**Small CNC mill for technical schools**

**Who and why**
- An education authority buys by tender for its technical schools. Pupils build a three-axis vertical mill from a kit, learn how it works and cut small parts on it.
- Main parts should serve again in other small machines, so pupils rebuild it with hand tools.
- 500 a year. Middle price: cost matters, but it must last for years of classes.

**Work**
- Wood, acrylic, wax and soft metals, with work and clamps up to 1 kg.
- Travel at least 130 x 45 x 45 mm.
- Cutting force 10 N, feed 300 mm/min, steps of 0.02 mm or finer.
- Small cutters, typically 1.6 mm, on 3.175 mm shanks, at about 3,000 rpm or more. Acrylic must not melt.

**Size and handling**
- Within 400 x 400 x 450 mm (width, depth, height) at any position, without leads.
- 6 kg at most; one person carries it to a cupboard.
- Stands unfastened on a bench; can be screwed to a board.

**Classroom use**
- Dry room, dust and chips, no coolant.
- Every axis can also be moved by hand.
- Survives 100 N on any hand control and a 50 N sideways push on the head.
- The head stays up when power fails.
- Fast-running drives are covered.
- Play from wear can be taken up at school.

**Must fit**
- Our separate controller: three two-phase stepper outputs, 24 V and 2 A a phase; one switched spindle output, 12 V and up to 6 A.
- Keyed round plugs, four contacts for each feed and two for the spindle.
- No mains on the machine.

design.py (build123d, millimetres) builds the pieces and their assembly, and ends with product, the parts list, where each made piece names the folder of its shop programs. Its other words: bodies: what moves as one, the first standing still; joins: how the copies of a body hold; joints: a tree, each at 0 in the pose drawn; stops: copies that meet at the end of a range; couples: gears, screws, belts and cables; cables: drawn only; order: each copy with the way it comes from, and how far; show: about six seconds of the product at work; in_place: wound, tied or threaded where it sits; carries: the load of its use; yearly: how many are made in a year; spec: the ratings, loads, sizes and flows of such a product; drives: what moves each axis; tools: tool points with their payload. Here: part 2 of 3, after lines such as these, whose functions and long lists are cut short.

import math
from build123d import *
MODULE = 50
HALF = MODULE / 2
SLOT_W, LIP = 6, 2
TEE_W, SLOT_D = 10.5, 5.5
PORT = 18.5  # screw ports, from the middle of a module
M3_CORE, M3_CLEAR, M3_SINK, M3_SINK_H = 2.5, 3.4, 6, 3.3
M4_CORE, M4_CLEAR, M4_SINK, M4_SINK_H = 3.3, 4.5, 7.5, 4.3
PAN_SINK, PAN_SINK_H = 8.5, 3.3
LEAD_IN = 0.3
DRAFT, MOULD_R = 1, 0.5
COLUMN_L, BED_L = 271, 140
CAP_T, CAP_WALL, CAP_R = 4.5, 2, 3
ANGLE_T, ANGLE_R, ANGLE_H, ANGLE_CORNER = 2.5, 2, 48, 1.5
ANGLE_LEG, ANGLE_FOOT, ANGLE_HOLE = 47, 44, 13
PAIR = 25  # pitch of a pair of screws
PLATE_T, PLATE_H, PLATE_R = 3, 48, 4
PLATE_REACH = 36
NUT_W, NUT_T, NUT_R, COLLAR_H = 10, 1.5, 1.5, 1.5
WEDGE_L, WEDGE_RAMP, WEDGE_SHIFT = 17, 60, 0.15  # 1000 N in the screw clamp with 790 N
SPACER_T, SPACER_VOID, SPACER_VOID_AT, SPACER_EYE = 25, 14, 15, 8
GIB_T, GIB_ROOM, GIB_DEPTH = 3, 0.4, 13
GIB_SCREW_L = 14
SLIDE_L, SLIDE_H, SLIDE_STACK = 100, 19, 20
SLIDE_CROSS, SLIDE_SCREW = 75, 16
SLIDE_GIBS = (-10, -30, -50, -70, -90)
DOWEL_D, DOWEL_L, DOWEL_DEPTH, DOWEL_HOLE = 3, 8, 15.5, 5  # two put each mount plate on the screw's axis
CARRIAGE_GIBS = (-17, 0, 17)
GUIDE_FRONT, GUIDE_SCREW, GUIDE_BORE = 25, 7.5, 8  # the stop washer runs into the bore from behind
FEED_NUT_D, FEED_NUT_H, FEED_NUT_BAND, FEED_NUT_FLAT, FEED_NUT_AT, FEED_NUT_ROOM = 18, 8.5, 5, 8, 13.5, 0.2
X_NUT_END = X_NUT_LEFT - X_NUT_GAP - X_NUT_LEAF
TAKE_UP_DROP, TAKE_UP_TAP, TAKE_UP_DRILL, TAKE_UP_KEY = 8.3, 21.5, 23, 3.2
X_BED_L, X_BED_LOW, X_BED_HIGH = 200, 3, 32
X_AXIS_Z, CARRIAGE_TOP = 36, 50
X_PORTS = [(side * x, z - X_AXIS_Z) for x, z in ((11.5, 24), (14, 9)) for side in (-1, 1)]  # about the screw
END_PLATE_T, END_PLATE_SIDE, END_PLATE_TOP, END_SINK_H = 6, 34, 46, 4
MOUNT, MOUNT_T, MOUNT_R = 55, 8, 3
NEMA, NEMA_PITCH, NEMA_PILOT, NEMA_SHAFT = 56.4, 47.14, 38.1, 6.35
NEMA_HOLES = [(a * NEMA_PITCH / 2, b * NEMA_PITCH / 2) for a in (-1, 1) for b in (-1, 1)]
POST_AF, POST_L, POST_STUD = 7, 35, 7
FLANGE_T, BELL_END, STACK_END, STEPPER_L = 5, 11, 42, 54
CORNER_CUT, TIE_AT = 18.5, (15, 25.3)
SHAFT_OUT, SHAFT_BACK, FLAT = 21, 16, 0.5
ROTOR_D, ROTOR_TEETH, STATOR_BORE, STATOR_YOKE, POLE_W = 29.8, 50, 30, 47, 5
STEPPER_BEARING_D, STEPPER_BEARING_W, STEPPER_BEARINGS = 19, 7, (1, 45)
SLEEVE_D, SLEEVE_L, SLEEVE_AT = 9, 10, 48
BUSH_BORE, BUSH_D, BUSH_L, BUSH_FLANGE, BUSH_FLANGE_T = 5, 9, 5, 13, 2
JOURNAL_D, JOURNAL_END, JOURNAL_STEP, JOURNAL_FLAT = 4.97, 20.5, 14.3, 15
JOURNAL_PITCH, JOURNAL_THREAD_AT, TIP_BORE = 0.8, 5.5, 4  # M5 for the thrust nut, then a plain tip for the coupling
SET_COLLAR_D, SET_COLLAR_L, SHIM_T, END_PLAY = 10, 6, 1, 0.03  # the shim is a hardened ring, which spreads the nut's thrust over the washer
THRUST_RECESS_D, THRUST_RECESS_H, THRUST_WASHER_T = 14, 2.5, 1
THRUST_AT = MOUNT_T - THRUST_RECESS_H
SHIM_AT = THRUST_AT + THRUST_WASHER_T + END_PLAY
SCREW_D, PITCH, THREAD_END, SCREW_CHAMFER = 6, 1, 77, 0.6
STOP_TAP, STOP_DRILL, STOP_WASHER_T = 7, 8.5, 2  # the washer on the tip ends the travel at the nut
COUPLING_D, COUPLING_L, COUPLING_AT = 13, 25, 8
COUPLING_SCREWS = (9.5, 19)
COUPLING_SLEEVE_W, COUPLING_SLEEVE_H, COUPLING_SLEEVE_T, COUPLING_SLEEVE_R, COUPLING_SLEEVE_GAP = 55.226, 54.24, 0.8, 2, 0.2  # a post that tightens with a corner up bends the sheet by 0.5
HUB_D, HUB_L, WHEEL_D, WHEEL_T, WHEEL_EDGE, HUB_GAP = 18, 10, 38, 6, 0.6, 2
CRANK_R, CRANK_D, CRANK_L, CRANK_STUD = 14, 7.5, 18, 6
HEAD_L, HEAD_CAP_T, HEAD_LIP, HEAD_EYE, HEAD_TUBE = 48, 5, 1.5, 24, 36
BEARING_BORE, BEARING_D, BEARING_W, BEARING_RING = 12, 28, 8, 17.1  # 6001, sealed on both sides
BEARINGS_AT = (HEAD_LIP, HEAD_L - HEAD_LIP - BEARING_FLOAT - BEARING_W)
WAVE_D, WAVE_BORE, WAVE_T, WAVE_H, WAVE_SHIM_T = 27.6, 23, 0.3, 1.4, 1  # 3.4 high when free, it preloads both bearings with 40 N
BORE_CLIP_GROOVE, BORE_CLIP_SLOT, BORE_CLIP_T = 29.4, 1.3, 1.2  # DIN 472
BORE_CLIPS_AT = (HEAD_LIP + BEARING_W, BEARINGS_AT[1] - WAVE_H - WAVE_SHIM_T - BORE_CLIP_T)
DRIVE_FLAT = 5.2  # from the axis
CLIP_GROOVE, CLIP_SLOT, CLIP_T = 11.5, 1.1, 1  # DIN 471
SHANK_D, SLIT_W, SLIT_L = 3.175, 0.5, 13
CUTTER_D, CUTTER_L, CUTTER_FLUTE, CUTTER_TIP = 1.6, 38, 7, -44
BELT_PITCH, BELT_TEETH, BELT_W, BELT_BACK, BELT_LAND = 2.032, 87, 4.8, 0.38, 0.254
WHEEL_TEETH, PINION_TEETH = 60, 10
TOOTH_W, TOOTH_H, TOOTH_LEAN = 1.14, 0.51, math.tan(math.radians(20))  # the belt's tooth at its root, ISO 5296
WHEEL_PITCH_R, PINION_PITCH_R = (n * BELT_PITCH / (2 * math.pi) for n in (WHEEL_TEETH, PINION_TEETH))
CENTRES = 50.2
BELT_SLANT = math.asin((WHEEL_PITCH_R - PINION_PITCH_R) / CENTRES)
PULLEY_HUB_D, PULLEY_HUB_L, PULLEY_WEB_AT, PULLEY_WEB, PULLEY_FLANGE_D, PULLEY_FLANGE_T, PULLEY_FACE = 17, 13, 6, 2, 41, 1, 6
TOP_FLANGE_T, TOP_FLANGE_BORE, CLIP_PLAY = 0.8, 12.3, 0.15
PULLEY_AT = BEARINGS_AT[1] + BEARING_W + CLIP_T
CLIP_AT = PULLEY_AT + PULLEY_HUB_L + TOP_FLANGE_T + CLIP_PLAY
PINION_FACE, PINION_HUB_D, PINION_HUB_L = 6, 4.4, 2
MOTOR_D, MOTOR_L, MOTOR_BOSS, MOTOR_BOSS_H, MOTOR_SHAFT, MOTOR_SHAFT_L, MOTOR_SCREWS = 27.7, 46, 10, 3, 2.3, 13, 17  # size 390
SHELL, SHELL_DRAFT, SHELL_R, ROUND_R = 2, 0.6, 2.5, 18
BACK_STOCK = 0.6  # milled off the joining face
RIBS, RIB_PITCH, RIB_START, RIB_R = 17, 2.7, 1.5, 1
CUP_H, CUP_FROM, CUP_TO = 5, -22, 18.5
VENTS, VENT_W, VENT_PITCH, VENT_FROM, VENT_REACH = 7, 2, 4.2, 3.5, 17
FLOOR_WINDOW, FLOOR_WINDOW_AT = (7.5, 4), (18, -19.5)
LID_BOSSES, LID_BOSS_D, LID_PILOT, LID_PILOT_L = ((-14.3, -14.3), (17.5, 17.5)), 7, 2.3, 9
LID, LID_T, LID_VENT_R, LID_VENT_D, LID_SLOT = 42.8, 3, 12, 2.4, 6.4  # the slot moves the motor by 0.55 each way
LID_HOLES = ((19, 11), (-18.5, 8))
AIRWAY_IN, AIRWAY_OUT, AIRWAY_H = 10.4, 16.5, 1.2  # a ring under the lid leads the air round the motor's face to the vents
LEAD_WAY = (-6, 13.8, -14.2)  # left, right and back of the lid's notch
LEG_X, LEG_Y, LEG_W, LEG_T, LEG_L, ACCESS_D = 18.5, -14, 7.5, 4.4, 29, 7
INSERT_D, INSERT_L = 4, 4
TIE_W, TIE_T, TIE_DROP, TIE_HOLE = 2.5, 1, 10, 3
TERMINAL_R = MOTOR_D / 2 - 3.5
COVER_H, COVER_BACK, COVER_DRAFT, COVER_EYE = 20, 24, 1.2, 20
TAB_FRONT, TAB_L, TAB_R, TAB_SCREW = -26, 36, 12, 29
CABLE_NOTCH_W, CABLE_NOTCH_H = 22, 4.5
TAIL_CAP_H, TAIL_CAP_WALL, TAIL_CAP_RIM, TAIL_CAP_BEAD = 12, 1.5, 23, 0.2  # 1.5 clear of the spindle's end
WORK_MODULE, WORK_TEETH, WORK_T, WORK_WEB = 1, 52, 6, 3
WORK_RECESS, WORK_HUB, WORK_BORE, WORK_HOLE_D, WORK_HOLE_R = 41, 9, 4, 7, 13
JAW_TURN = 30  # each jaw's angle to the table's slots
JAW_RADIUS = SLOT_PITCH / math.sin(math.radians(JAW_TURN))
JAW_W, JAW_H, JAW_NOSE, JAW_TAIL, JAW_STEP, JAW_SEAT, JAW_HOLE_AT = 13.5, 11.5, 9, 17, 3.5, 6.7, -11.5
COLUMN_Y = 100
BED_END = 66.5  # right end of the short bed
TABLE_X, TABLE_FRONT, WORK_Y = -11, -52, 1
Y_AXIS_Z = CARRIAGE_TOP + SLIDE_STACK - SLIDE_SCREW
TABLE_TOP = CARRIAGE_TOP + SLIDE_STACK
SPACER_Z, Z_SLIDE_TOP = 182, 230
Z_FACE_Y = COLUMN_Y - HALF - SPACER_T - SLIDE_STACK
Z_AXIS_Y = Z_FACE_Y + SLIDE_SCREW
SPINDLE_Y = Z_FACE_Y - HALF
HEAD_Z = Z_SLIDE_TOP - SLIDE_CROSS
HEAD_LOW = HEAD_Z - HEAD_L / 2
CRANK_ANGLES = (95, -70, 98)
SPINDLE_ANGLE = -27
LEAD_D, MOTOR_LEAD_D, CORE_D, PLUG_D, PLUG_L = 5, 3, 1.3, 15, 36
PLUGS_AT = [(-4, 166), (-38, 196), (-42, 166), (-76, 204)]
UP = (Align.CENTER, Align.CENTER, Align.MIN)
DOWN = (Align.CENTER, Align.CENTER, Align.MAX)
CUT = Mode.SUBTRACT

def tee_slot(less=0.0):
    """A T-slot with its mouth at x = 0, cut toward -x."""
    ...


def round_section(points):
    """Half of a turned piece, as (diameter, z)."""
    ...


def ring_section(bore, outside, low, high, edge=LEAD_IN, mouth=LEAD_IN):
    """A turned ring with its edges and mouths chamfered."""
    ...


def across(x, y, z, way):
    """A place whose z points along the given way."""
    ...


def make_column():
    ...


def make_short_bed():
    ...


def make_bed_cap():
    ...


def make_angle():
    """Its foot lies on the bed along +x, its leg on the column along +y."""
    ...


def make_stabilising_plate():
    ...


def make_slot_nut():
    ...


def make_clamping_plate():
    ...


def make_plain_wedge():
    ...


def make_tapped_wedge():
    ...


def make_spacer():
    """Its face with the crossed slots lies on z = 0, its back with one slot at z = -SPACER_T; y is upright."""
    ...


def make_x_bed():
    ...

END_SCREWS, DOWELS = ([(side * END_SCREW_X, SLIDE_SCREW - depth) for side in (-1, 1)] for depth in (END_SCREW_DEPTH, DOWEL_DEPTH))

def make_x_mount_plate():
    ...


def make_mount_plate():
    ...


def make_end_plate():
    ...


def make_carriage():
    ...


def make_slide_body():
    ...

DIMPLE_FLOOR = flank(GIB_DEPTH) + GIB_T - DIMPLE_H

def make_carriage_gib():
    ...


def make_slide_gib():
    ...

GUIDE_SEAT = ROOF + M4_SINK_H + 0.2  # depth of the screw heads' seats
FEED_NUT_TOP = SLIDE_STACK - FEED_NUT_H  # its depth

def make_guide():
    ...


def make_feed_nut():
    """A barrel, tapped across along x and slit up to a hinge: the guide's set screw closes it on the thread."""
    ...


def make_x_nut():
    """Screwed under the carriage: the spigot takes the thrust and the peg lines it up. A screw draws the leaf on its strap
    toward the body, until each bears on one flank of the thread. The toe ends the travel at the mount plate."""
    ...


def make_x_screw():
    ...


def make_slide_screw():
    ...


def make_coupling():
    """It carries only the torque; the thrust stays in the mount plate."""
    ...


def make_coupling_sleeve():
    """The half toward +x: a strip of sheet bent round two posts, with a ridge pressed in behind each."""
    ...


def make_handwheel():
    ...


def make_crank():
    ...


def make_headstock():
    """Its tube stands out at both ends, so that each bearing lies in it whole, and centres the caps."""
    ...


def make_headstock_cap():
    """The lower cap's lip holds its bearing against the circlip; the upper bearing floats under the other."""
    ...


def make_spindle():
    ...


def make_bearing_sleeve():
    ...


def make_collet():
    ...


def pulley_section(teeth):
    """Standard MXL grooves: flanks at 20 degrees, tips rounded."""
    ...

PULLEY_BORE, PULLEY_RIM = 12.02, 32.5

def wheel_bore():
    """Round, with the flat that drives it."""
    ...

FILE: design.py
def make_spindle_wheel(as_moulded=False):
    teeth_at = PULLEY_WEB_AT + PULLEY_FLANGE_T
    with BuildPart() as wheel:
        with Locations((0, 0, PULLEY_WEB_AT)):
            Cylinder(PULLEY_FLANGE_D / 2, PULLEY_FLANGE_T, align=UP)
            Cone(PULLEY_HUB_D / 2 - 0.2, PULLEY_HUB_D / 2, PULLEY_WEB_AT, align=DOWN)
        with BuildSketch(Plane.XY.offset(teeth_at)):
            add(pulley_section(WHEEL_TEETH))
        extrude(amount=PULLEY_FACE)
        with Locations((0, 0, PULLEY_WEB_AT + PULLEY_WEB)):
            Cone(PULLEY_RIM / 2, PULLEY_RIM / 2 + 0.2, PULLEY_FACE, align=UP, mode=CUT)
            Cone(PULLEY_HUB_D / 2, PULLEY_HUB_D / 2 - 0.1, PULLEY_HUB_L - PULLEY_WEB_AT - PULLEY_WEB, align=UP)
        roots = wheel.edges().filter_by(GeomType.CIRCLE).filter_by(lambda e: PULLEY_HUB_D - 0.1 < 2 * e.radius < PULLEY_RIM + 0.1)
        fillet(roots.filter_by_position(Axis.Z, PULLEY_WEB_AT, PULLEY_WEB_AT + PULLEY_WEB + 0.1), MOULD_R)
        if as_moulded:
            Cone(DRIVE_FLAT, DRIVE_FLAT - 0.2, PULLEY_HUB_L, align=UP, mode=CUT)
        else:
            extrude(wheel_bore(), amount=PULLEY_HUB_L, mode=CUT)
    return wheel.part


def make_wheel_flange():
    """Keeps the belt from climbing off the wheel."""
    return washer(TOP_FLANGE_BORE, PULLEY_FLANGE_D, TOP_FLANGE_T)


PINION_BORE = MOTOR_SHAFT - 0.02


def make_pinion():
    with BuildPart() as pinion:
        extrude(pulley_section(PINION_TEETH), amount=PINION_FACE)
        Cylinder(PINION_HUB_D / 2, PINION_HUB_L, align=DOWN)
        with Locations(across(0, 0, -PINION_HUB_L, (0, 0, -1))):
            CounterSinkHole(PINION_BORE / 2, PINION_BORE / 2 + LEAD_IN, counter_sink_angle=90)
    return pinion.part


# ---------------------------------------------------------------- motor unit and cover


def rounded_corner_outline(left, right, front, back, big, small):
    """A rectangle whose front left corner is the large round."""
    with BuildSketch() as outline:
        with Locations((left, front)):
            Rectangle(right - left, back - front, align=Align.MIN)
        corners = outline.vertices().sort_by_distance((left, front, 0))
        fillet(corners[1:], small)
        fillet(outline.vertices().sort_by_distance((left, front, 0))[0], big)
    return outline.sketch


def housing_envelope():
    """The motor housing as moulded, before it is hollowed and ribbed."""
    with BuildPart() as solid:
        with BuildSketch(Plane.XY.offset(HEAD_L)):
            add(rounded_corner_outline(-HALF, HALF, -HALF, HALF + BACK_STOCK, ROUND_R, SHELL_R))
        extrude(amount=-HEAD_L, taper=SHELL_DRAFT)
        extrude(rounded_corner_outline(CUP_FROM, CUP_TO, CUP_FROM, CUP_TO, ROUND_R - 3, 20), amount=-CUP_H, taper=3)
    return solid.part


def rib_place(run, inset):
    """The point that lies so far along the front, round the large corner and on along the left side."""
    centre, radius, straight = ROUND_R - HALF, ROUND_R - inset, RIB_START + HALF - ROUND_R
    turn = min(max(run - straight, 0) / ROUND_R, math.pi / 2)
    return centre + max(straight - run, 0) - radius * math.sin(turn), centre - radius * math.cos(turn) + max(run - straight - ROUND_R * math.pi / 2, 0)


SHELL_LEAN = math.tan(math.radians(SHELL_DRAFT))
JACK_STOP = -TEE_W / 2 - SHELL - SHELL_LEAN * HEAD_L / 2  # the wall that the tensioning screw bears on


def make_motor_housing(as_moulded=False):
    inner, top = HALF - SHELL, Plane.XY.offset(HEAD_L)
    with BuildPart() as room:
        with BuildSketch(top):
            add(rounded_corner_outline(-inner, inner, -inner, inner, ROUND_R - SHELL, 1))
        extrude(amount=SHELL - HEAD_L, taper=SHELL_DRAFT)
        with BuildSketch(Plane.XY.offset(SHELL)):
            add(rounded_corner_outline(CUP_FROM + SHELL, CUP_TO - SHELL, CUP_FROM + SHELL, CUP_TO - SHELL, ROUND_R - 3 - SHELL, 20 - SHELL))
        extrude(amount=-CUP_H, taper=3)
        tall = HEAD_L + CUP_H
        grown = tall * SHELL_LEAN
        with BuildSketch(Plane.XY.offset(-CUP_H)):
            with PolarLocations(HALF, 2, angular_range=180):
                RectangleRounded(2 * (SLOT_D + SHELL - 0.5 + grown), TEE_W + 2 * (SHELL + grown), 1.5)  # walls round the two slots
            with Locations(*[Location((x * 1.2, y * 1.2), 45) for x, y in LID_BOSSES]):
                Rectangle(8, 1.2 + 2 * grown)  # ribs that tie the bosses to the wall
        extrude(amount=tall, taper=SHELL_DRAFT, mode=CUT)
        with Locations(*[(x, y, HEAD_L) for x, y in LID_BOSSES]):
            Cone(LID_BOSS_D / 2 + grown, LID_BOSS_D / 2, tall, align=DOWN, mode=CUT)
    with BuildPart() as housing:
        add(housing_envelope())
        for k in range(RIBS):
            for z, radius, inset in ((0, 0.65 * RIB_R, 0.25 + HEAD_L * SHELL_LEAN), (HEAD_L, RIB_R, 0.35)):
                with BuildSketch(Plane.XY.offset(z)):
                    with Locations(rib_place(k * RIB_PITCH, inset)):
                        Circle(radius)
            loft(ruled=True)
        add(room.part, mode=CUT)
        for place, less in ((Location((HALF, 0), 0), 0), (Location((0, HALF), 90), 0.1)):
            with BuildSketch(top):
                with Locations(place):
                    add(tee_slot(less))
            extrude(amount=-HEAD_L, taper=SHELL_DRAFT, mode=CUT)
        with Locations(*[(x, y, HEAD_L) for x, y in LID_BOSSES]):
            Cone(LID_PILOT / 2 - 0.05, LID_PILOT / 2 + 0.05, LID_PILOT_L, align=DOWN, mode=CUT)
        with Locations(*[(x, y, -CUP_H) for x, y in LID_BOSSES]):
            Cone(2.2, 1.7, tall - LID_PILOT_L - SHELL, align=UP, mode=CUT)  # cores the bosses out from below
        with BuildSketch(Plane.XY.offset(-CUP_H)):
            with Locations(Location(((CUP_FROM + CUP_TO) / 2, (CUP_FROM + CUP_TO) / 2), 45)):
                with GridLocations(0, VENT_PITCH, 1, VENTS):
                    with Locations((VENT_FROM, 0)):
                        Rectangle(VENT_REACH, VENT_W, align=(Align.MIN, Align.CENTER))
                Circle(VENT_REACH, mode=Mode.INTERSECT)
        extrude(amount=SHELL, mode=CUT)
        with BuildSketch():
            with Locations(FLOOR_WINDOW_AT):
                RectangleRounded(*FLOOR_WINDOW, MOULD_R)
        extrude(amount=SHELL, mode=CUT)
        if not as_moulded:  # the joining face and its slot are milled free of draft
            with Locations((0, HALF, 0)):
                Box(MODULE + 2, 2, HEAD_L, align=(Align.CENTER, Align.MIN, Align.MIN), mode=CUT)
            with BuildSketch():
                with Locations(Location((0, HALF), 90)):
                    add(tee_slot())
            extrude(amount=HEAD_L, mode=CUT)
            with Locations(across(LEG_X, -HALF, HEAD_L / 2, (0, 1, 0))):
                Cylinder(ACCESS_D / 2, 2 * SHELL, align=UP, mode=CUT)  # reaches the tensioning screw
    return housing.part


MOTOR_OFF = MODULE - CENTRES  # the motor's axis, from the housing's middle


def make_motor_lid(as_moulded=False):
    """It swings about the front screw when the tensioning screw pushes its leg; the rear screw locks it."""
    with BuildPart() as lid:
        with BuildSketch():
            add(rounded_corner_outline(-LID / 2, LID / 2, -LID / 2, LID / 2, ROUND_R - HALF + LID / 2, 2))
            with Locations((LEG_X, LEG_Y)):
                RectangleRounded(LEG_W, LEG_T, 0.8)
            with Locations((LEAD_WAY[0], LEAD_WAY[2])):
                RectangleRounded(LEAD_WAY[1] - LEAD_WAY[0], HALF, 1, align=(Align.MIN, Align.MAX), mode=CUT)
            with Locations(LID_BOSSES[0]):
                Circle(1.55, mode=CUT)
            with Locations(LID_BOSSES[1]):
                SlotOverall(LID_SLOT, 3.1, rotation=-45, mode=CUT)
            with Locations(*LID_HOLES):
                Circle(LID_VENT_D / 2, mode=CUT)
            with Locations((0, MOTOR_OFF)):
                Circle(MOTOR_BOSS / 2 + 0.05, mode=CUT)
                with PolarLocations(MOTOR_SCREWS / 2, 2):
                    Circle(1.45, mode=CUT)
                with PolarLocations(LID_VENT_R, 12, start_angle=15):
                    Circle(LID_VENT_D / 2, mode=CUT)
        extrude(amount=LID_T)
        with BuildPart(mode=CUT) as airway:
            with BuildSketch():
                with Locations((0, MOTOR_OFF)):
                    Circle(AIRWAY_OUT)
                    Circle(AIRWAY_IN, mode=CUT)
            extrude(amount=AIRWAY_H)
            fillet(airway.edges().group_by(Axis.Z)[-1], MOULD_R)
        with BuildSketch():
            with Locations((LEG_X, LEG_Y)):
                RectangleRounded(LEG_W, LEG_T, 0.8)
        extrude(amount=-LEG_L, taper=SHELL_DRAFT)
        if not as_moulded:
            with Locations(across(LEG_X, LEG_Y, -HEAD_L / 2, (0, 1, 0))):
                Cylinder(INSERT_D / 2, 2 * LEG_T, mode=CUT)  # for the tensioning screw's insert
            with Locations(across(LEG_X, LEG_Y, -TIE_DROP, (0, 1, 0))):
                Cylinder(TIE_HOLE / 2, 2 * LEG_T, mode=CUT)
    return lid.part


def cover_body(inset, height):
    with BuildPart() as solid:
        extrude(rounded_corner_outline(inset - HALF, HALF - inset, inset - HALF - MODULE, COVER_BACK - inset, ROUND_R - inset, 3 - inset), amount=height, taper=COVER_DRAFT)
        fillet(solid.edges().group_by(Axis.Z)[-1], MOULD_R)
    return solid.part


def cable_notch():
    with BuildPart() as notch:
        with BuildSketch(Plane.XZ.offset(HALF + MODULE)):
            Trapezoid(CABLE_NOTCH_W, CABLE_NOTCH_H, 85, align=(Align.CENTER, Align.MIN))
        extrude(amount=2 * SHELL, both=True)
    return notch.part


def make_belt_cover(as_moulded=False):
    """About the spindle, its rim on z = 0; the tab lies on the headstock's left side."""
    lean = math.tan(math.radians(COVER_DRAFT))
    back = COVER_BACK - 3
    with BuildPart() as cover:
        add(cover_body(0, COVER_H))
        with BuildSketch(Plane.YZ.offset(-HALF - SHELL)) as tab:
            Polygon((TAB_FRONT + TAB_L * lean, -TAB_L), (back - TAB_L * lean, -TAB_L), (back, 0), (back - COVER_H * lean, COVER_H), (TAB_FRONT + COVER_H * lean, COVER_H), (TAB_FRONT, 0), align=None)
            fillet(tab.vertices().group_by(Axis.Y)[0], TAB_R)
        extrude(amount=SHELL)
        with BuildSketch(Plane.YZ.offset(-HALF)):
            Polygon((TAB_FRONT, 0), (back, 0), (back - COVER_H * lean, COVER_H), (TAB_FRONT + COVER_H * lean, COVER_H), align=None)
        extrude(amount=1)
        add(cover_body(SHELL, COVER_H - SHELL), mode=CUT)
        with Locations((0, 0, COVER_H)):
            Cone(COVER_EYE / 2, COVER_EYE / 2 + 0.1, SHELL, align=DOWN, mode=CUT)
        add(cable_notch(), mode=CUT)
        with BuildSketch(Plane.YZ.offset(-HALF)):  # cores out the wall behind the tab
            with Locations(((TAB_FRONT + back) / 2, 0)):
                Trapezoid(back - TAB_FRONT - 2 * SHELL, COVER_H - SHELL, 90 - COVER_DRAFT, align=(Align.CENTER, Align.MIN))
        extrude(amount=2 * SHELL, mode=CUT)
        if not as_moulded:
            with Locations(across(-HALF, 0, -TAB_SCREW, (1, 0, 0))):
                Cylinder(M4_CLEAR / 2, SHELL, align=DOWN, mode=CUT)
    return cover.part


def make_tail_cap():
    """Encloses the spindle's tail. Its rim lies on the cover's top, z = 0, and its bead snaps in below the eye."""
    neck, bead, low, top = COVER_EYE - 0.1, COVER_EYE + 2 * TAIL_CAP_BEAD, -SHELL - 0.05, TAIL_CAP_H
    with BuildPart() as cap:
        revolve(round_section([(neck - 3.1, low - 1.4), (neck - 0.5, low - 1.4), (bead, low - 0.8), (bead, low - 0.4), (neck, low), (neck, 0), (TAIL_CAP_RIM, 0), (TAIL_CAP_RIM, TAIL_CAP_WALL),
                               (neck, TAIL_CAP_WALL), (neck - 0.4, top), (0, top), (0, top - TAIL_CAP_WALL), (neck - 3.6, top - TAIL_CAP_WALL)]), Axis.Z)
        with Locations((0, 0, top)):
            with PolarLocations(5.5, 8):
                Cylinder(LID_VENT_D / 2, 2 * TAIL_CAP_WALL, align=DOWN, mode=CUT)  # the motor's air leaves here
    return cap.part


# ---------------------------------------------------------------- jaws and work

JAW_LIFT, JAW_BELLY = 0.8, 2.6  # the jaw bridges from its heel to the work, and tips down to clamp sheet from 3 thick


def jaw_underside():
    return [(-JAW_TAIL - 1, 0), (3 - JAW_TAIL, 0), (4 - JAW_TAIL, JAW_LIFT), (JAW_STEP - 0.3, JAW_BELLY), (JAW_STEP, WORK_T), (JAW_NOSE + 1, WORK_T)]


def make_jaw():
    """About its screw, its nose toward +x."""
    with BuildPart() as jaw:
        with BuildSketch():
            with Locations(((JAW_NOSE - JAW_TAIL) / 2, 0)):
                RectangleRounded(JAW_NOSE + JAW_TAIL, JAW_W, 1)
        extrude(amount=JAW_H, taper=DRAFT)
        with BuildSketch(Plane.XZ):
            Polygon(*jaw_underside(), (JAW_NOSE + 1, WORK_T + 1.5), (5, JAW_H), (-5.5, JAW_H), (-7.5, 8.5), (-JAW_TAIL - 1, 4.5), align=None)
        extrude(amount=JAW_W, both=True, mode=Mode.INTERSECT)
        with BuildPart(mode=CUT):  # cored from below
            with BuildSketch():
                with Locations((2.5 - JAW_TAIL, 0)):
                    RectangleRounded(JAW_TAIL, JAW_W - 5, 1, align=(Align.MIN, Align.CENTER))
            extrude(amount=JAW_SEAT - 2.5, taper=2)
            with BuildSketch(Plane.XZ):
                Polygon((-JAW_TAIL, 2.2), (-8, JAW_SEAT - 2.5), (-JAW_TAIL, JAW_SEAT), align=None)
            extrude(amount=JAW_W, both=True, mode=CUT)
        with Locations((0, 0, JAW_SEAT)):
            Cone(PAN_SINK / 2, PAN_SINK / 2 + 0.15, JAW_H - JAW_SEAT, align=UP, mode=CUT)
        with Locations((0, 0, 0), (JAW_HOLE_AT, 0, 0)):
            Cone(M4_CLEAR / 2 + 0.15, M4_CLEAR / 2, JAW_H, align=UP, mode=CUT)
    return jaw.part


def make_workpiece():
    """A spur gear with a recessed web, as the machine mills it."""
    pitch_r = WORK_MODULE * WORK_TEETH / 2
    base, root, tip = pitch_r * math.cos(math.radians(20)), pitch_r - 1.25 * WORK_MODULE, pitch_r + WORK_MODULE

    def gap_side(r, side):
        involute = lambda radius: math.tan(math.acos(base / radius)) - math.acos(base / radius)
        half = math.pi / (2 * WORK_TEETH) - involute(pitch_r) + involute(r)
        return r * math.cos(half), side * r * math.sin(half)

    radii = (root, pitch_r, tip + 0.1)
    with BuildSketch() as gap:
        with BuildLine():
            upper, lower = (ThreePointArc(*[gap_side(r, side) for r in radii]) for side in (1, -1))
            Line(upper @ 0, lower @ 0)
            Line(upper @ 1, lower @ 1)
        make_face()
    with BuildPart() as gear:
        with BuildSketch():
            Circle(tip)
            with PolarLocations(0, WORK_TEETH, start_angle=180 / WORK_TEETH):
                add(gap.sketch, mode=CUT)
            Circle(WORK_BORE / 2, mode=CUT)
            with PolarLocations(WORK_HOLE_R, 4):
                Circle(WORK_HOLE_D / 2, mode=CUT)
        extrude(amount=WORK_T)
        with BuildSketch(Plane.XY.offset(WORK_WEB)):
            Circle(WORK_RECESS / 2)
            Circle(WORK_HUB / 2, mode=CUT)
        extrude(amount=WORK_T, mode=CUT)
    return gear.part


# ---------------------------------------------------------------- bought units


def stepper_outline():
    with BuildSketch() as outline:
        Rectangle(NEMA, NEMA)
        with GridLocations(NEMA, NEMA, 2, 2):
            RectangleRounded(NEMA - 2 * CORNER_CUT, NEMA - 2 * CORNER_CUT, 5, mode=CUT)
        fillet([v for v in outline.vertices() if max(abs(v.X), abs(v.Y)) > NEMA / 2 - 0.01], 2.5)
        with GridLocations(2 * TIE_AT[0], 2 * TIE_AT[1], 2, 2):
            Circle(1.5, mode=CUT)
    return outline.sketch


def make_stepper_front_bell():
    """The flange's face is z = 0 and the body lies toward +z."""
    with BuildPart() as bell:
        with BuildSketch():
            RectangleRounded(NEMA, NEMA, 4)
            with Locations(*NEMA_HOLES):
                Circle(2.5, mode=CUT)
        extrude(amount=FLANGE_T)
        extrude(stepper_outline(), amount=BELL_END)
        Cylinder(NEMA_PILOT / 2, 1.6, align=DOWN)
        with GridLocations(2 * TIE_AT[0], 2 * TIE_AT[1], 2, 2):
            Cylinder(1.5, BELL_END, align=UP, mode=CUT)
            Cylinder(2.6, 2.5, align=UP, mode=CUT)
        revolve(round_section([(0, -2), (10, -2), (10, STEPPER_BEARINGS[0]), (STEPPER_BEARING_D, STEPPER_BEARINGS[0]), (STEPPER_BEARING_D, 8), (26, 8), (26, FLANGE_T),
                               (STATOR_YOKE, FLANGE_T), (STATOR_YOKE, BELL_END), (0, BELL_END)]), Axis.Z, mode=CUT)
    return bell.part


def make_stepper_stator():
    with BuildSketch() as slots:
        Circle(STATOR_YOKE / 2)
        Circle(STATOR_BORE / 2 + 1.5, mode=CUT)
        with PolarLocations(STATOR_YOKE / 2, 8):
            Rectangle(STATOR_YOKE / 2, POLE_W, mode=CUT)
        with PolarLocations(STATOR_BORE / 2, 8, start_angle=22.5):
            Rectangle(5, 2)
        for tooth in (-1.5, -0.5, 0.5, 1.5):
            with PolarLocations(STATOR_BORE / 2, 8, start_angle=tooth * 360 / ROTOR_TEETH):
                Rectangle(1.4, 0.9)
    with BuildPart() as stator:
        with BuildSketch(Plane.XY.offset(BELL_END)):
            add(stepper_outline())
            add(slots.sketch, mode=CUT)
            Circle(STATOR_BORE / 2, mode=CUT)
        extrude(amount=STACK_END - BELL_END)
    return stator.part


def make_stepper_windings():
    """Eight coils, tied by the ring of their connections."""
    stack, middle = STACK_END - BELL_END, (STACK_END + BELL_END) / 2
    with BuildPart() as coils:
        for k in range(8):
            way = Vector(1, 0, 0).rotate(Axis.Z, 45 * k)
            with BuildSketch(Plane(way * (STATOR_BORE / 2 + 1.7) + Vector(0, 0, middle), x_dir=(0, 0, 1), z_dir=way)):
                RectangleRounded(stack + 7.5, POLE_W + 7.5, 3.7)
                Rectangle(stack, POLE_W, mode=CUT)
            extrude(amount=5.5)
        with BuildSketch(Plane.XY.offset(STACK_END + 3)):
            Circle(STATOR_YOKE / 2 - 2)
            Circle(STATOR_BORE / 2 + 3, mode=CUT)
        extrude(amount=1.5)
    return coils.part


def make_stepper_board():
    """The four cores of the lead meet the coils' ends here."""
    with BuildPart() as board:
        with BuildSketch(Plane.XY.offset(STACK_END + 4.5)):
            Circle(STATOR_YOKE / 2 - 0.5)
            Circle(STATOR_BORE / 2 + 1, mode=CUT)
            Rectangle(NEMA, 20, align=(Align.MIN, Align.CENTER), mode=Mode.INTERSECT)
        extrude(amount=1)
        with Locations((STATOR_YOKE / 2 - 4.5, 0, STACK_END + 5.5)):
            with GridLocations(0, 3, 1, 4):
                Box(4, 1.8, 0.8, align=UP)  # soldered pads
    return board.part


def make_stepper_rear_bell():
    seat = STEPPER_BEARINGS[1]
    with BuildPart() as bell:
        with BuildSketch(Plane.XY.offset(STACK_END)):
            add(stepper_outline())
        extrude(amount=STEPPER_L - STACK_END)
        revolve(round_section([(0, STACK_END), (STATOR_YOKE, STACK_END), (STATOR_YOKE, STEPPER_L - 3), (26, STEPPER_L - 3), (26, seat), (STEPPER_BEARING_D, seat),
                               (STEPPER_BEARING_D, seat + STEPPER_BEARING_W), (8, seat + STEPPER_BEARING_W), (8, STEPPER_L), (0, STEPPER_L)]), Axis.Z, mode=CUT)
        with Locations(across(NEMA / 2, 0, SLEEVE_AT, (1, 0, 0))):
            Cylinder(LEAD_D / 2 + 0.2, 7, align=DOWN, mode=CUT)
    return bell.part


def make_stepper_sleeve():
    with BuildPart() as sleeve:
        revolve(round_section([(LEAD_D + 0.4, 0), (SLEEVE_D + 2, 0), (SLEEVE_D + 2, 2), (SLEEVE_D, 2), (SLEEVE_D - 1, SLEEVE_L), (LEAD_D + 0.4, SLEEVE_L)]), Axis.Z)
    return sleeve.part


def make_stepper_tie():
    with BuildPart() as tie:
        Cylinder(1.5, STEPPER_L - 3.5, align=UP)
        Cylinder(2.5, 2, align=DOWN)
    return tie.part


def make_stepper_bearing():
    with BuildPart() as bearing:
        revolve(ring_section(NEMA_SHAFT + 0.04, STEPPER_BEARING_D, 0, STEPPER_BEARING_W), Axis.Z)
    return bearing.part


def make_stepper_rotor():
    """Two halves of fifty teeth, half a pitch apart, about a magnet; both shaft ends have a flat toward +x."""
    half = (STACK_END - BELL_END - 3) / 2
    with BuildPart() as rotor:
        revolve(round_section([(0, -SHAFT_OUT), (NEMA_SHAFT - 0.02, -SHAFT_OUT), (NEMA_SHAFT - 0.02, 8.03), (10, 8.03), (10, BELL_END + half), (25, BELL_END + half), (25, STACK_END - half),
                               (10, STACK_END - half), (10, STEPPER_BEARINGS[1] - 0.03), (NEMA_SHAFT - 0.02, STEPPER_BEARINGS[1] - 0.03), (NEMA_SHAFT - 0.02, STEPPER_L + SHAFT_BACK), (0, STEPPER_L + SHAFT_BACK)]), Axis.Z)
        for z, turn in ((BELL_END, 0), (STACK_END - half, 180 / ROTOR_TEETH)):
            with BuildSketch(Plane.XY.offset(z)):
                Circle(ROTOR_D / 2)
                with PolarLocations(ROTOR_D / 2, ROTOR_TEETH, start_angle=turn):
                    Circle(0.55, mode=CUT)
            extrude(amount=half)
        with Locations((NEMA_SHAFT / 2 - FLAT + 1, 0, -SHAFT_OUT), (NEMA_SHAFT / 2 - FLAT + 1, 0, STEPPER_L + SHAFT_BACK)):
            Box(2, NEMA_SHAFT, 28, mode=CUT)
        with Locations((0, 0, STEPPER_L + SHAFT_BACK)):
            CounterSinkHole(0.6, 1.25, depth=2.5, counter_sink_angle=60)  # the centre hole
    return rotor.part


def make_spindle_motor():
    """Its face is z = 0 and the can hangs below."""
    with BuildPart() as motor:
        Cylinder(MOTOR_D / 2, MOTOR_L, align=DOWN)
        fillet(motor.edges().filter_by(GeomType.CIRCLE), 1)
        Cylinder(MOTOR_BOSS / 2, MOTOR_BOSS_H, align=UP)
        with Locations((0, 0, -MOTOR_L)):
            Cylinder(MOTOR_BOSS / 2, 2, align=DOWN)
            with PolarLocations(TERMINAL_R, 2, start_angle=90):
                Box(0.5, 2.8, 4, align=DOWN)  # terminals
        with Locations((0, 0, -3.5)):
            Cylinder(MOTOR_D / 2 - 3, MOTOR_L - 10, align=DOWN, mode=CUT)  # the room between the magnets
        Cylinder(MOTOR_SHAFT / 2 + 0.02, 2 * MOTOR_L - 2, mode=CUT)
        with PolarLocations(MOTOR_SCREWS / 2, 2):
            Cylinder(1.25, 3.5, align=DOWN, mode=CUT)  # M2.5
        with PolarLocations(LID_VENT_R - 1, 4, start_angle=45):
            Cylinder(1.2, 6, align=DOWN, mode=CUT)  # the fan's air leaves here
        with Locations((0, 0, 11 - MOTOR_L)):
            Box(MOTOR_D + 2, 9, 4, mode=CUT)  # and enters here
    return motor.part


def make_spindle_motor_armature():
    core = MOTOR_D - 7
    with BuildPart() as armature:
        revolve(round_section([(0, MOTOR_SHAFT_L), (MOTOR_SHAFT, MOTOR_SHAFT_L), (MOTOR_SHAFT, -3.55), (5, -3.55), (5, -7), (core, -7), (core, -31), (7, -31), (7, 6.55 - MOTOR_L),
                               (MOTOR_SHAFT, 6.55 - MOTOR_L), (MOTOR_SHAFT, 1.5 - MOTOR_L), (0, 1.5 - MOTOR_L)]), Axis.Z)
    return armature.part


def belt_point(run, out):
    """The point so far along the belt, clockwise from the wheel's top, and so far outside the pitch line; the pinion lies at +x."""
    big, small, slant = WHEEL_PITCH_R, PINION_PITCH_R, BELT_SLANT
    free, wrap = CENTRES * math.cos(slant), small * (math.pi - 2 * slant)
    if run < free:
        return (big + out) * math.sin(slant) + run * math.cos(slant), (big + out) * math.cos(slant) - run * math.sin(slant)
    if run < free + wrap:
        turn = math.pi / 2 - slant - (run - free) / small
        return CENTRES + (small + out) * math.cos(turn), (small + out) * math.sin(turn)
    if run < 2 * free + wrap:
        run -= free + wrap
        return CENTRES + (small + out) * math.sin(slant) - run * math.cos(slant), -(small + out) * math.cos(slant) - run * math.sin(slant)
    turn = slant - math.pi / 2 - (run - 2 * free - wrap) / big
    return (big + out) * math.cos(turn), (big + out) * math.sin(turn)


BELT_FREE = CENTRES * math.cos(BELT_SLANT)
BELT_PHASE = (BELT_FREE + PINION_PITCH_R * (math.pi / 2 - BELT_SLANT)) % BELT_PITCH  # a tooth lies on the line of centres


def make_belt():
    root, crest = TOOTH_W / 2, TOOTH_W / 2 - TOOTH_H * TOOTH_LEAN
    tooth = [(-root, 0.03), (-crest, 0.03 - TOOTH_H), (crest, 0.03 - TOOTH_H), (root, 0.03)]
    wrap = PINION_PITCH_R * (math.pi - 2 * BELT_SLANT)
    a, b, c, d = (belt_point(run, BELT_BACK) for run in (0, BELT_FREE, BELT_FREE + wrap, 2 * BELT_FREE + wrap))
    with BuildPart() as belt:
        with BuildSketch():
            with BuildLine():
                Line(a, b)
                ThreePointArc(b, (CENTRES + PINION_PITCH_R + BELT_BACK, 0), c)
                Line(c, d)
                ThreePointArc(d, (-WHEEL_PITCH_R - BELT_BACK, 0), a)
            make_face()
            Polygon(*[belt_point((BELT_PHASE + k * BELT_PITCH + u) % (BELT_TEETH * BELT_PITCH), h - BELT_LAND) for k in range(BELT_TEETH) for u, h in tooth][::-1], align=None, mode=CUT)
        extrude(amount=BELT_W)
    return belt.part


TIED_T = LEG_T - 2 * TIE_DROP * SHELL_LEAN
TIED_LEAD = (LEG_X - LEG_W / 2 - MOTOR_LEAD_D / 2, LEG_Y - (TIED_T - MOTOR_LEAD_D) / 2)


def make_cable_tie():
    """Through the lid's leg and tight round the motor's lead; it takes a pull off the terminals."""
    left, right = TIED_LEAD[0] - MOTOR_LEAD_D / 2, LEG_X - TIE_T / 2
    with BuildPart() as tie:
        with BuildSketch():
            with Locations(((left + right) / 2, LEG_Y)):
                RectangleRounded(right - left + 2 * TIE_T, TIED_T + 2 * TIE_T, TIE_T)
                Rectangle(right - left, TIED_T, mode=CUT)
        extrude(amount=TIE_W / 2, both=True)
        with Locations((left - 2, TIED_LEAD[1] - 0.5)):
            Box(3.6, 4, 4.4)
    return tie.part


def make_bearing_inner():
    with BuildPart() as ring:
        revolve(ring_section(BEARING_BORE, BEARING_RING, 0, BEARING_W, edge=0), Axis.Z)
    return ring.part


def make_bearing_outer():
    with BuildPart() as ring:
        revolve(ring_section(BEARING_RING + 0.1, BEARING_D, 0, BEARING_W, mouth=0), Axis.Z)
        for z, align in ((0, UP), (BEARING_W, DOWN)):
            with Locations((0, 0, z)):
                Cylinder(HEAD_EYE / 2, 0.4, align=align, mode=CUT)  # the seals lie below the faces
    return ring.part


def make_circlip():
    inner, lug, gap = CLIP_GROOVE / 2, 3.3, 3.3
    with BuildPart() as ring:
        with BuildSketch():
            with Locations((0, 0.36)):
                Circle(inner + 1.44)
            with Locations((0, -0.6 * inner)):
                Rectangle(3 * gap, inner + lug, align=(Align.CENTER, Align.MAX))
            Circle(inner + lug, mode=Mode.INTERSECT)
            Circle(inner, mode=CUT)
            Rectangle(gap, inner + 2 * lug, align=(Align.CENTER, Align.MAX), mode=CUT)
            with Locations((-gap, -6.6), (gap, -6.6)):
                Circle(0.85, mode=CUT)
        extrude(amount=CLIP_T)
    return ring.part


def make_bore_circlip():
    outer, lug, back, hole, gap = BORE_CLIP_GROOVE / 2, 4.8, 2.9, 2, 5.4
    reach = outer - lug + hole
    turn = math.degrees(math.asin((gap / 2 + hole) / reach))
    with BuildPart() as ring:
        with BuildSketch():
            Circle(outer + back)
            with Locations((0, -0.2 * back)):
                Circle(outer - 0.8 * back, mode=CUT)
            with PolarLocations(outer, 2, start_angle=-90 - turn, angular_range=4 * turn):
                RectangleRounded(2 * lug, 2 * hole + gap / 2, 1)
            with PolarLocations(reach, 2, start_angle=-90 - turn, angular_range=4 * turn):
                Circle(hole / 2, mode=CUT)
            Circle(outer, mode=Mode.INTERSECT)
            Rectangle(gap, 2 * outer, align=(Align.CENTER, Align.MAX), mode=CUT)
        extrude(amount=BORE_CLIP_T)
    return ring.part


def make_wave_washer():
    """Three waves, at their working height."""
    turns, wave = [math.radians(a) for a in range(0, 360, 10)], (WAVE_H - WAVE_T) / 2
    rims = [Edge.make_spline([(d / 2 * math.cos(a), d / 2 * math.sin(a), wave + wave * math.cos(3 * a)) for a in turns], periodic=True) for d in (WAVE_BORE, WAVE_D)]
    with BuildPart() as spring:
        extrude(Face.make_surface_from_curves(*rims), amount=WAVE_T, dir=(0, 0, 1))
    return spring.part


def make_dowel():
    with BuildPart() as pin:
        Cylinder(DOWEL_D / 2, DOWEL_L, align=UP)
        chamfer(pin.edges().filter_by(GeomType.CIRCLE), LEAD_IN)
    return pin.part


def make_end_mill():
    with BuildPart() as cutter:
        revolve(round_section([(0, 0), (CUTTER_D, 0), (CUTTER_D, CUTTER_FLUTE), (SHANK_D, CUTTER_FLUTE + 4), (SHANK_D, CUTTER_L), (0, CUTTER_L)]), Axis.Z)
        with PolarLocations(0.6, 2):
            Cylinder(0.42, CUTTER_FLUTE - 1, align=UP, mode=CUT)  # two flutes, drawn straight
    return cutter.part


def make_bush():
    """The flange's underside is z = 0."""
    with BuildPart() as bush:
        revolve(ring_section(BUSH_BORE, BUSH_D, BUSH_FLANGE_T - BUSH_L, BUSH_FLANGE_T), Axis.Z)
        revolve(ring_section(BUSH_D - 1, BUSH_FLANGE, 0, BUSH_FLANGE_T, edge=0, mouth=0), Axis.Z)
    return bush.part


def make_set_collar():
    with BuildPart() as collar:
        revolve(ring_section(BUSH_BORE, SET_COLLAR_D, 0, SET_COLLAR_L, mouth=0), Axis.Z)
        with Locations(across(0, 0, SET_COLLAR_L / 2, (1, 0, 0))):
            Cylinder(1.5, SET_COLLAR_D, align=UP, mode=CUT)  # M3
    return collar.part


def make_post():
    with BuildPart() as post:
        with BuildSketch():
            RegularPolygon(POST_AF / 2, 6, major_radius=False)
        extrude(amount=POST_L)
        Cylinder(2, POST_STUD, align=DOWN)
        with Locations((0, 0, POST_L)):
            Cylinder(2, 8, align=DOWN, mode=CUT)
    return post.part


def make_plug(pins=4):
    """A keyed round plug; its lead enters at z = 0."""
    with BuildPart() as plug:
        revolve(round_section([(LEAD_D + 0.2, 0), (8.5, 0), (8.5, 7), (13, 10), (13, 22), (PLUG_D, 22), (PLUG_D, PLUG_L - 3), (9.5, PLUG_L - 3), (9.5, PLUG_L), (0, PLUG_L), (0, 12), (LEAD_D + 0.2, 12)]), Axis.Z)
        with Locations((0, 0, PLUG_L)):
            with PolarLocations(2.5, pins, start_angle=45):
                Cylinder(0.6, 6, align=DOWN, mode=CUT)
            with Locations((4.75, 0)):
                Box(1.6, 1.6, 3, align=DOWN, mode=CUT)  # the key
    return plug.part


def washer(bore, outside, thick):
    with BuildPart() as part:
        revolve(ring_section(bore, outside, 0, thick, edge=0, mouth=0), Axis.Z)
    return part.part


def pan_screw(d, length, head, high):
    with BuildPart() as screw:
        Cylinder(head / 2, high, align=UP)
        fillet(screw.edges().group_by(Axis.Z)[-1], 0.55 * high)
        Cylinder(d / 2, length, align=DOWN)
        with Locations((0, 0, high)):
            Box(1.05 * d, 0.22 * d, 0.6 * high, align=DOWN, mode=CUT)
            Box(0.22 * d, 1.05 * d, 0.6 * high, align=DOWN, mode=CUT)
    return screw.part


def cap_screw(d, length, head, key):
    with BuildPart() as screw:
        Cylinder(head / 2, d, align=UP)
        chamfer(screw.edges().group_by(Axis.Z)[-1], d / 12)
        Cylinder(d / 2, length, align=DOWN)
        with BuildSketch(Plane.XY.offset(d)):
            RegularPolygon(key / 2, 6, major_radius=False)
        extrude(amount=-0.55 * d, mode=CUT)
    return screw.part


def button_screw(d, length, head, high, key):
    with BuildPart() as screw:
        with BuildSketch(Plane.XZ):
            with BuildLine():
                side = Polyline((0.4 * d, high), (0, high), (0, -length), (d / 2, -length), (d / 2, 0), (head / 2, 0), (head / 2, 0.15 * high))
                RadiusArc(side @ 0, side @ 1, head / 2)
            make_face()
        revolve(axis=Axis.Z)
        with BuildSketch(Plane.XY.offset(high)):
            RegularPolygon(key / 2, 6, major_radius=False)
        extrude(amount=-0.6 * high, mode=CUT)
    return screw.part


def set_screw(d, length, key, dog=0.0):
    point = [(d, dog - length), (2.5, dog - length), (2.5, -length)] if dog else [(d, 0.12 * d - length), (0.76 * d, -length)]
    with BuildPart() as screw:
        revolve(round_section([(0, 0), (d, 0), *point, (0, -length)]), Axis.Z)
        with BuildSketch():
            RegularPolygon(key / 2, 6, major_radius=False)
        extrude(amount=-1.5, mode=CUT)
    return screw.part


def hex_nut(d, flats, high, locking=0.0):
    """With a locking collar, that is its whole height."""
    with BuildPart() as nut:
        with BuildSketch():
            RegularPolygon(flats / 2, 6, major_radius=False)
        extrude(amount=high)
        revolve(ring_section(d, 1.17 * flats, 0, high, edge=0.6, mouth=0), Axis.Z, mode=Mode.INTERSECT)
        if locking:
            revolve(ring_section(d, 0.94 * flats, high - 1, locking, edge=0.5, mouth=0), Axis.Z)
    return nut.part


# ---------------------------------------------------------------- places


def frame(origin, x_dir, z_dir):
    return Location(Plane(origin, x_dir=x_dir, z_dir=z_dir))


X, Y, Z = Vector(1, 0, 0), Vector(0, 1, 0), Vector(0, 0, 1)
COLUMN = Pos(0, COLUMN_Y, CAP_T)
SHORT_BED = frame((BED_END - BED_L, MODULE, HALF), Y, X) * Rot(0, 0, 90)
BED_CAPS = [place for bed_at, length in ((COLUMN, COLUMN_L), (SHORT_BED, BED_L)) for place in (bed_at * Rot(180, 0, 0), bed_at * Pos(0, 0, length))]
ANGLES = [Pos(HALF, COLUMN_Y - HALF, HALF), Pos(-HALF, COLUMN_Y - HALF, HALF) * Rot(0, 180, 0)]
PLATES = [frame((HALF, COLUMN_Y, SPACER_Z), Y, X), frame((-HALF, COLUMN_Y, SPACER_Z), Y, -X), frame((HALF, SPINDLE_Y, HEAD_Z), Y, X)]
SPACER = frame((0, COLUMN_Y - HALF - SPACER_T, SPACER_Z), X, -Y)

# Faces over a slot, with x along the slot and z out of it
ANGLE_FACES = [angle * face for angle in ANGLES for face in (frame((0, HALF, 0), Z, X), frame((ANGLE_HOLE + PAIR / 2, 0, 0), X, Y))]
PLATE_FACES = [plate * Rot(0, 0, 90) for plate in PLATES]
PAIR_OF = [Pos(-PAIR / 2, 0, 0), Pos(PAIR / 2, 0, 0)]
IN_SLOT = Pos(0, 0, -LIP - NUT_T)

# Each feed, from its mount plate's inner face, with z toward the motor
FEEDS = [frame((X_BED_L / 2, 0, X_AXIS_Z), Y, X), frame((TABLE_X, TABLE_FRONT, Y_AXIS_Z), X, -Y), frame((0, Z_AXIS_Y, Z_SLIDE_TOP), -X, Z)]
SHAFTS = [feed * Rot(0, 0, angle) for feed, angle in zip(FEEDS, CRANK_ANGLES)]
FLANGE = Pos(0, 0, MOUNT_T + POST_L)
STEPPERS = [feed * FLANGE * Rot(0, 0, turn) for feed, turn in zip(FEEDS, (0, 0, -90))]
HANDWHEELS = [shaft * FLANGE * Pos(0, 0, STEPPER_L + HUB_GAP) for shaft in SHAFTS]
X_END = FEEDS[0] * Pos(0, 0, -X_BED_L) * Rot(0, 180, 0)
CARRIAGE = frame((TABLE_X, 0, CARRIAGE_TOP), -Y, -X)
X_NUT = Pos(TABLE_X, 0, X_AXIS_Z)
SLIDES = [feed * Pos(0, SLIDE_SCREW, 0) for feed in FEEDS[1:]]
GUIDES = [frame((TABLE_X, 0, TABLE_TOP), X, -Y), frame((0, Z_FACE_Y, SPACER_Z), -X, Z)]
GUIDE_FACES = [guide * frame((side * GUIDE_SCREW, -SLIDE_STACK, 0), X * side, Y) for guide in GUIDES for side in (-1, 1)]
GIB_HOLES = [way * across(0, -GIB_DEPTH, z, X) for way, holes in ((CARRIAGE, CARRIAGE_GIBS), (SLIDES[0], SLIDE_GIBS), (SLIDES[1], SLIDE_GIBS)) for z in holes]

# Connectors, with y across the joint and z toward the screw's head
CONNECTORS = [frame((38, HALF, HALF), Z, X), frame((-45, HALF, HALF), Z, -X), frame((0, COLUMN_Y - HALF, SPACER_Z), X, -Z),
              frame((0, Z_FACE_Y, HEAD_Z), X, -Z), frame((0, SPINDLE_Y - HALF, HEAD_Z), X, -Z)]
WEDGE_SLIP = Vector(0, WEDGE_SHIFT, -WEDGE_SHIFT * math.tan(math.radians(WEDGE_RAMP)))

HEAD = Pos(0, SPINDLE_Y, HEAD_LOW)
HEAD_CAPS = [HEAD * Pos(0, 0, HEAD_CAP_T) * Rot(180, 0, 0), HEAD * Pos(0, 0, HEAD_L - HEAD_CAP_T)]
BEARINGS = [HEAD * Pos(0, 0, z) for z in BEARINGS_AT]
SPINDLE = HEAD * Rot(0, 0, SPINDLE_ANGLE)
HOUSING = HEAD * Pos(0, -MODULE, 0)
MOTOR = HEAD * Pos(0, -CENTRES, HEAD_L)
COVER_FACE = HEAD * frame((-HALF, 0, HEAD_L - TAB_SCREW), Z, -X)
WORK = Pos(TABLE_X, WORK_Y, TABLE_TOP)
JAWS = [WORK * Rot(0, 0, angle) * Pos(-JAW_RADIUS, 0, 0) for angle in (90 - JAW_TURN, 90 + JAW_TURN, JAW_TURN - 90, -90 - JAW_TURN)]
PLUGS = [frame((x, y, PLUG_D / 2), Z, (-0.5, math.sqrt(0.75), 0)) for x, y in PLUGS_AT]

if __name__ == "__main__":
    bed_cap, angle, plate, slot_nut, clamping_plate = make_bed_cap(), make_angle(), make_stabilising_plate(), make_slot_nut(), make_clamping_plate()
    plain_wedge, tapped_wedge, slide_body, slide_gib, guide, feed_nut = make_plain_wedge(), make_tapped_wedge(), make_slide_body(), make_slide_gib(), make_guide(), make_feed_nut()
    slide_screw, mount_plate, coupling, handwheel, crank = make_slide_screw(), make_mount_plate(), make_coupling(), make_handwheel(), make_crank()
    front_bell, stator, windings, rear_bell, rotor = make_stepper_front_bell(), make_stepper_stator(), make_stepper_windings(), make_stepper_rear_bell(), make_stepper_rotor()
    sleeve, tie, stepper_bearing, bush, set_collar, post, plug = make_stepper_sleeve(), make_stepper_tie(), make_stepper_bearing(), make_bush(), make_set_collar(), make_post(), make_plug()
    head_cap, bearing_inner, bearing_outer, jaw, stepper_board = make_headstock_cap(), make_bearing_inner(), make_bearing_outer(), make_jaw(), make_stepper_board()
    coupling_sleeve = make_coupling_sleeve()
    pan_6, pan_8, pan_10, pan_70 = (pan_screw(4, length, 8, 3.1) for length in (6, 8, 10, 70))
    cap_10, cap_12, cap_3x12, cap_3x25 = cap_screw(4, 10, 7, 3), cap_screw(4, 12, 7, 3), cap_screw(3, 12, 5.5, 2.5), cap_screw(3, 25, 5.5, 2.5)
    set_3x3, set_4x4, set_4x5, gib_screw = set_screw(3, 3, 1.5), set_screw(4, 4, 2), set_screw(4, 5, 2), set_screw(4, GIB_SCREW_L, 2, dog=2)
    motor_screw, lid_screw, nut, m4_washer, shim = pan_screw(2.5, 6, 5, 2.1), pan_screw(2.9, 9.5, 5.5, 2.4), hex_nut(4, 7, 3.2), washer(4.3, 9, 0.8), washer(5, 10, SHIM_T)
    stop_washer, stop_screw, tip = washer(3.2, 7, STOP_WASHER_T), cap_screw(3, 8, 5.5, 2.5), Pos(0, 0, -THREAD_END) * Rot(180, 0, 0)
    thrust_washer, thrust_nut, dowel, circlip, bore_circlip = washer(5.1, 12, THRUST_WASHER_T), hex_nut(5, 8, 4.7, locking=6.2), make_dowel(), make_circlip(), make_bore_circlip()
    bolt = [plate_at * Pos(-PLATE_REACH, 0, PLATE_T) for plate_at in PLATES[:2]]

    assembly = Compound(children=[
        COLUMN * make_column(),  # Column-1
        SHORT_BED * make_short_bed(),  # Short bed-1
        *[at * bed_cap for at in BED_CAPS],  # Bed cap
        *[at * Pos(s * PORT, s * PORT, CAP_T - PAN_SINK_H + 0.1) * pan_10 for at in BED_CAPS for s in (-1, 1)],  # Bed cap screw
        *[at * angle for at in ANGLES],  # Angle
        *[at * IN_SLOT * clamping_plate for at in ANGLE_FACES + PLATE_FACES],  # Clamping plate
        *[at * hole * Pos(0, 0, ANGLE_T) * m4_washer for at in ANGLE_FACES for hole in PAIR_OF],  # Angle washer
        *[at * hole * Pos(0, 0, ANGLE_T + 0.8) * pan_8 for at in ANGLE_FACES for hole in PAIR_OF],  # Angle screw
        *[at * plate for at in PLATES],  # Stabilising plate
        *[at * hole * Pos(0, 0, PLATE_T) * pan_8 for at in PLATE_FACES + [PLATES[2] * Pos(PLATE_REACH, 0, 0) * Rot(0, 0, 90)] for hole in PAIR_OF],  # Plate screw
        *[at * m4_washer for at in bolt],  # Bolt washer
        bolt[0] * Pos(0, 0, 0.8) * pan_70,  # Long bolt-1
        bolt[1] * Pos(0, 0, 0.8) * hex_nut(4, 7, 3.2, locking=5),  # Lock nut-1
        SPACER * make_spacer(),  # Spacer-1
        *[at * Pos(WEDGE_SLIP) * plain_wedge for at in CONNECTORS],  # Plain wedge
        *[at * Pos(-WEDGE_SLIP) * Rot(180, 0, 0) * tapped_wedge for at in CONNECTORS],  # Tapped wedge
        *[at * Pos(0, -WEDGE_SHIFT, WEDGE_L + WEDGE_SLIP.Z) * cap_3x25 for at in CONNECTORS],  # Connector screw
        FEEDS[0] * make_x_bed(),  # X bed-1
        FEEDS[0] * make_x_mount_plate(),  # X mount plate-1
        *[FEEDS[0] * Pos(x, y, MOUNT_T - M4_SINK_H) * cap_12 for x, y in X_PORTS],  # X mount screw
        X_END * make_end_plate(),  # End plate-1
        *[X_END * Pos(x, y, END_PLATE_T - END_SINK_H) * cap_10 for x, y in X_PORTS],  # End plate screw
        CARRIAGE * make_carriage(),  # Carriage-1
        CARRIAGE * make_carriage_gib(),  # Carriage gib-1
        X_NUT * make_x_nut(),  # X nut-1
        X_NUT * Pos(0, 0, CARRIAGE_TOP - SLOT_D - X_AXIS_Z) * button_screw(4, 4, 7.6, 2.2, 2.5),  # X nut screw-1
        X_NUT * across(X_NUT_END, 0, -TAKE_UP_DROP, -X) * cap_screw(3, 20, 5.5, 2.5),  # Take-up screw-1
        SHAFTS[0] * make_x_screw(),  # X lead screw-1
        *[at * slide_body for at in SLIDES],  # Slide body
        *[at * slide_gib for at in SLIDES],  # Slide gib
        *[at * Pos(0, 0, DIMPLE_FLOOR + GIB_SCREW_L) * gib_screw for at in GIB_HOLES],  # Gib screw
        *[at * Pos(0, 0, HALF) * nut for at in GIB_HOLES],  # Gib nut
        *[at * guide for at in GUIDES],  # Guide
        *[at * Pos(0, 0, SLIDE_STACK - GUIDE_SEAT) * cap_12 for at in GUIDE_FACES],  # Guide screw
        *[at * IN_SLOT * slot_nut for at in GUIDE_FACES + [COVER_FACE] + [Pos(at.position) * Rot(0, 0, 90 if k > 1 else -90) for k, at in enumerate(JAWS)]],  # Slot nut
        *[at * frame((0, -SLIDE_STACK, FEED_NUT_AT), Z, Y) * feed_nut for at in GUIDES],  # Feed nut
        *[at * across(0, 3 - FEED_NUT_TOP, FEED_NUT_AT, Y) * set_3x3 for at in GUIDES],  # Feed nut screw
        *[at * slide_screw for at in SHAFTS[1:]],  # Slide lead screw
        *[at * tip * stop_washer for at in SHAFTS[1:]],  # Stop washer
        *[at * tip * Pos(0, 0, STOP_WASHER_T) * stop_screw for at in SHAFTS[1:]],  # Stop screw
        *[at * mount_plate for at in FEEDS[1:]],  # Mount plate
        *[at * Pos(x, y, -DOWEL_L / 2) * dowel for at in FEEDS[1:] for x, y in DOWELS],  # Mount dowel
        *[at * Pos(x, y, MOUNT_T - M3_SINK_H) * cap_3x12 for at in FEEDS[1:] for x, y in END_SCREWS],  # Mount screw
        *[at * bush for at in [feed * Pos(0, 0, BUSH_FLANGE_T) * Rot(180, 0, 0) for feed in FEEDS] + [X_END * Pos(0, 0, END_PLATE_T)]],  # Bush
        *[at * Pos(0, 0, -SET_COLLAR_L) * set_collar for at in SHAFTS],  # Set collar
        *[at * across(JOURNAL_D / 2 + 3, 0, -SET_COLLAR_L / 2, X) * set_3x3 for at in SHAFTS],  # Collar screw
        *[at * Pos(0, 0, THRUST_AT) * thrust_washer for at in FEEDS],  # Thrust washer
        *[at * Pos(0, 0, SHIM_AT) * shim for at in SHAFTS],  # Thrust shim
        *[at * Pos(0, 0, SHIM_AT + SHIM_T) * thrust_nut for at in SHAFTS],  # Thrust nut
        *[at * Pos(0, 0, COUPLING_AT) * coupling for at in SHAFTS],  # Coupling
        *[at * across(d / 2 - FLAT + 4, 0, COUPLING_AT + z, X) * set_4x4 for at in SHAFTS for d, z in zip((TIP_BORE, NEMA_SHAFT), COUPLING_SCREWS)],  # Coupling screw
        *[at * Pos(x, y, MOUNT_T) * post for at in FEEDS for x, y in NEMA_HOLES],  # Post
        *[at * Pos(0, 0, MOUNT_T + COUPLING_SLEEVE_GAP) * Rot(0, 0, turn) * coupling_sleeve for at in FEEDS for turn in (180, 0)],  # Coupling sleeve
        *[at * front_bell for at in STEPPERS],  # Stepper front bell
        *[at * stator for at in STEPPERS],  # Stepper stator
        *[at * windings for at in STEPPERS],  # Stepper windings
        *[at * stepper_board for at in STEPPERS],  # Stepper board
        *[at * rear_bell for at in STEPPERS],  # Stepper rear bell
        *[at * across(NEMA / 2, 0, SLEEVE_AT, X) * sleeve for at in STEPPERS],  # Stepper sleeve
        *[at * Pos(a * TIE_AT[0], b * TIE_AT[1], 2.5) * tie for at in STEPPERS for a in (-1, 1) for b in (-1, 1)],  # Stepper tie
        *[at * Pos(0, 0, z) * stepper_bearing for at in STEPPERS for z in STEPPER_BEARINGS],  # Stepper bearing
        *[at * FLANGE * rotor for at in SHAFTS],  # Stepper rotor
        *[at * FLANGE * Pos(x, y, FLANGE_T) * cap_10 for at in FEEDS for x, y in NEMA_HOLES],  # Stepper screw
        *[at * handwheel for at in HANDWHEELS],  # Handwheel
        *[at * across(NEMA_SHAFT / 2 - FLAT + 5, 0, HUB_L / 2, X) * set_4x5 for at in HANDWHEELS],  # Handwheel screw
        *[at * Pos(CRANK_R, 0, HUB_L + WHEEL_T) * crank for at in HANDWHEELS],  # Crank
        HEAD * Pos(0, 0, HEAD_CAP_T) * make_headstock(),  # Headstock-1
        *[at * head_cap for at in HEAD_CAPS],  # Headstock cap
        *[at * Pos(a * PORT, b * PORT, HEAD_CAP_T - PAN_SINK_H) * pan_10 for at in HEAD_CAPS for a in (-1, 1) for b in (-1, 1)],  # Headstock screw
        *[at * bearing_outer for at in BEARINGS],  # Bearing outer ring
        *[at * bearing_inner for at in BEARINGS],  # Bearing inner ring
        *[HEAD * Pos(0, 0, z) * bore_circlip for z in BORE_CLIPS_AT],  # Bore circlip
        HEAD * Pos(0, 0, BORE_CLIPS_AT[1] + BORE_CLIP_T) * washer(20, BEARING_D, WAVE_SHIM_T),  # Bearing shim-1
        BEARINGS[1] * Pos(0, 0, -WAVE_H) * make_wave_washer(),  # Wave washer-1
        SPINDLE * make_spindle(),  # Spindle-1
        SPINDLE * Pos(0, 0, HEAD_LIP + BEARING_W) * make_bearing_sleeve(),  # Bearing sleeve-1
        SPINDLE * Pos(0, 0, PULLEY_AT) * make_spindle_wheel(),  # Spindle wheel-1
        SPINDLE * Pos(0, 0, PULLEY_AT + PULLEY_HUB_L) * make_wheel_flange(),  # Wheel flange-1
        *[SPINDLE * Pos(0, 0, z) * Rot(0, 0, 180) * circlip for z in (CLIP_AT + 0.03, PULLEY_AT - CLIP_T)],  # Circlip
        SPINDLE * make_collet(),  # Collet-1
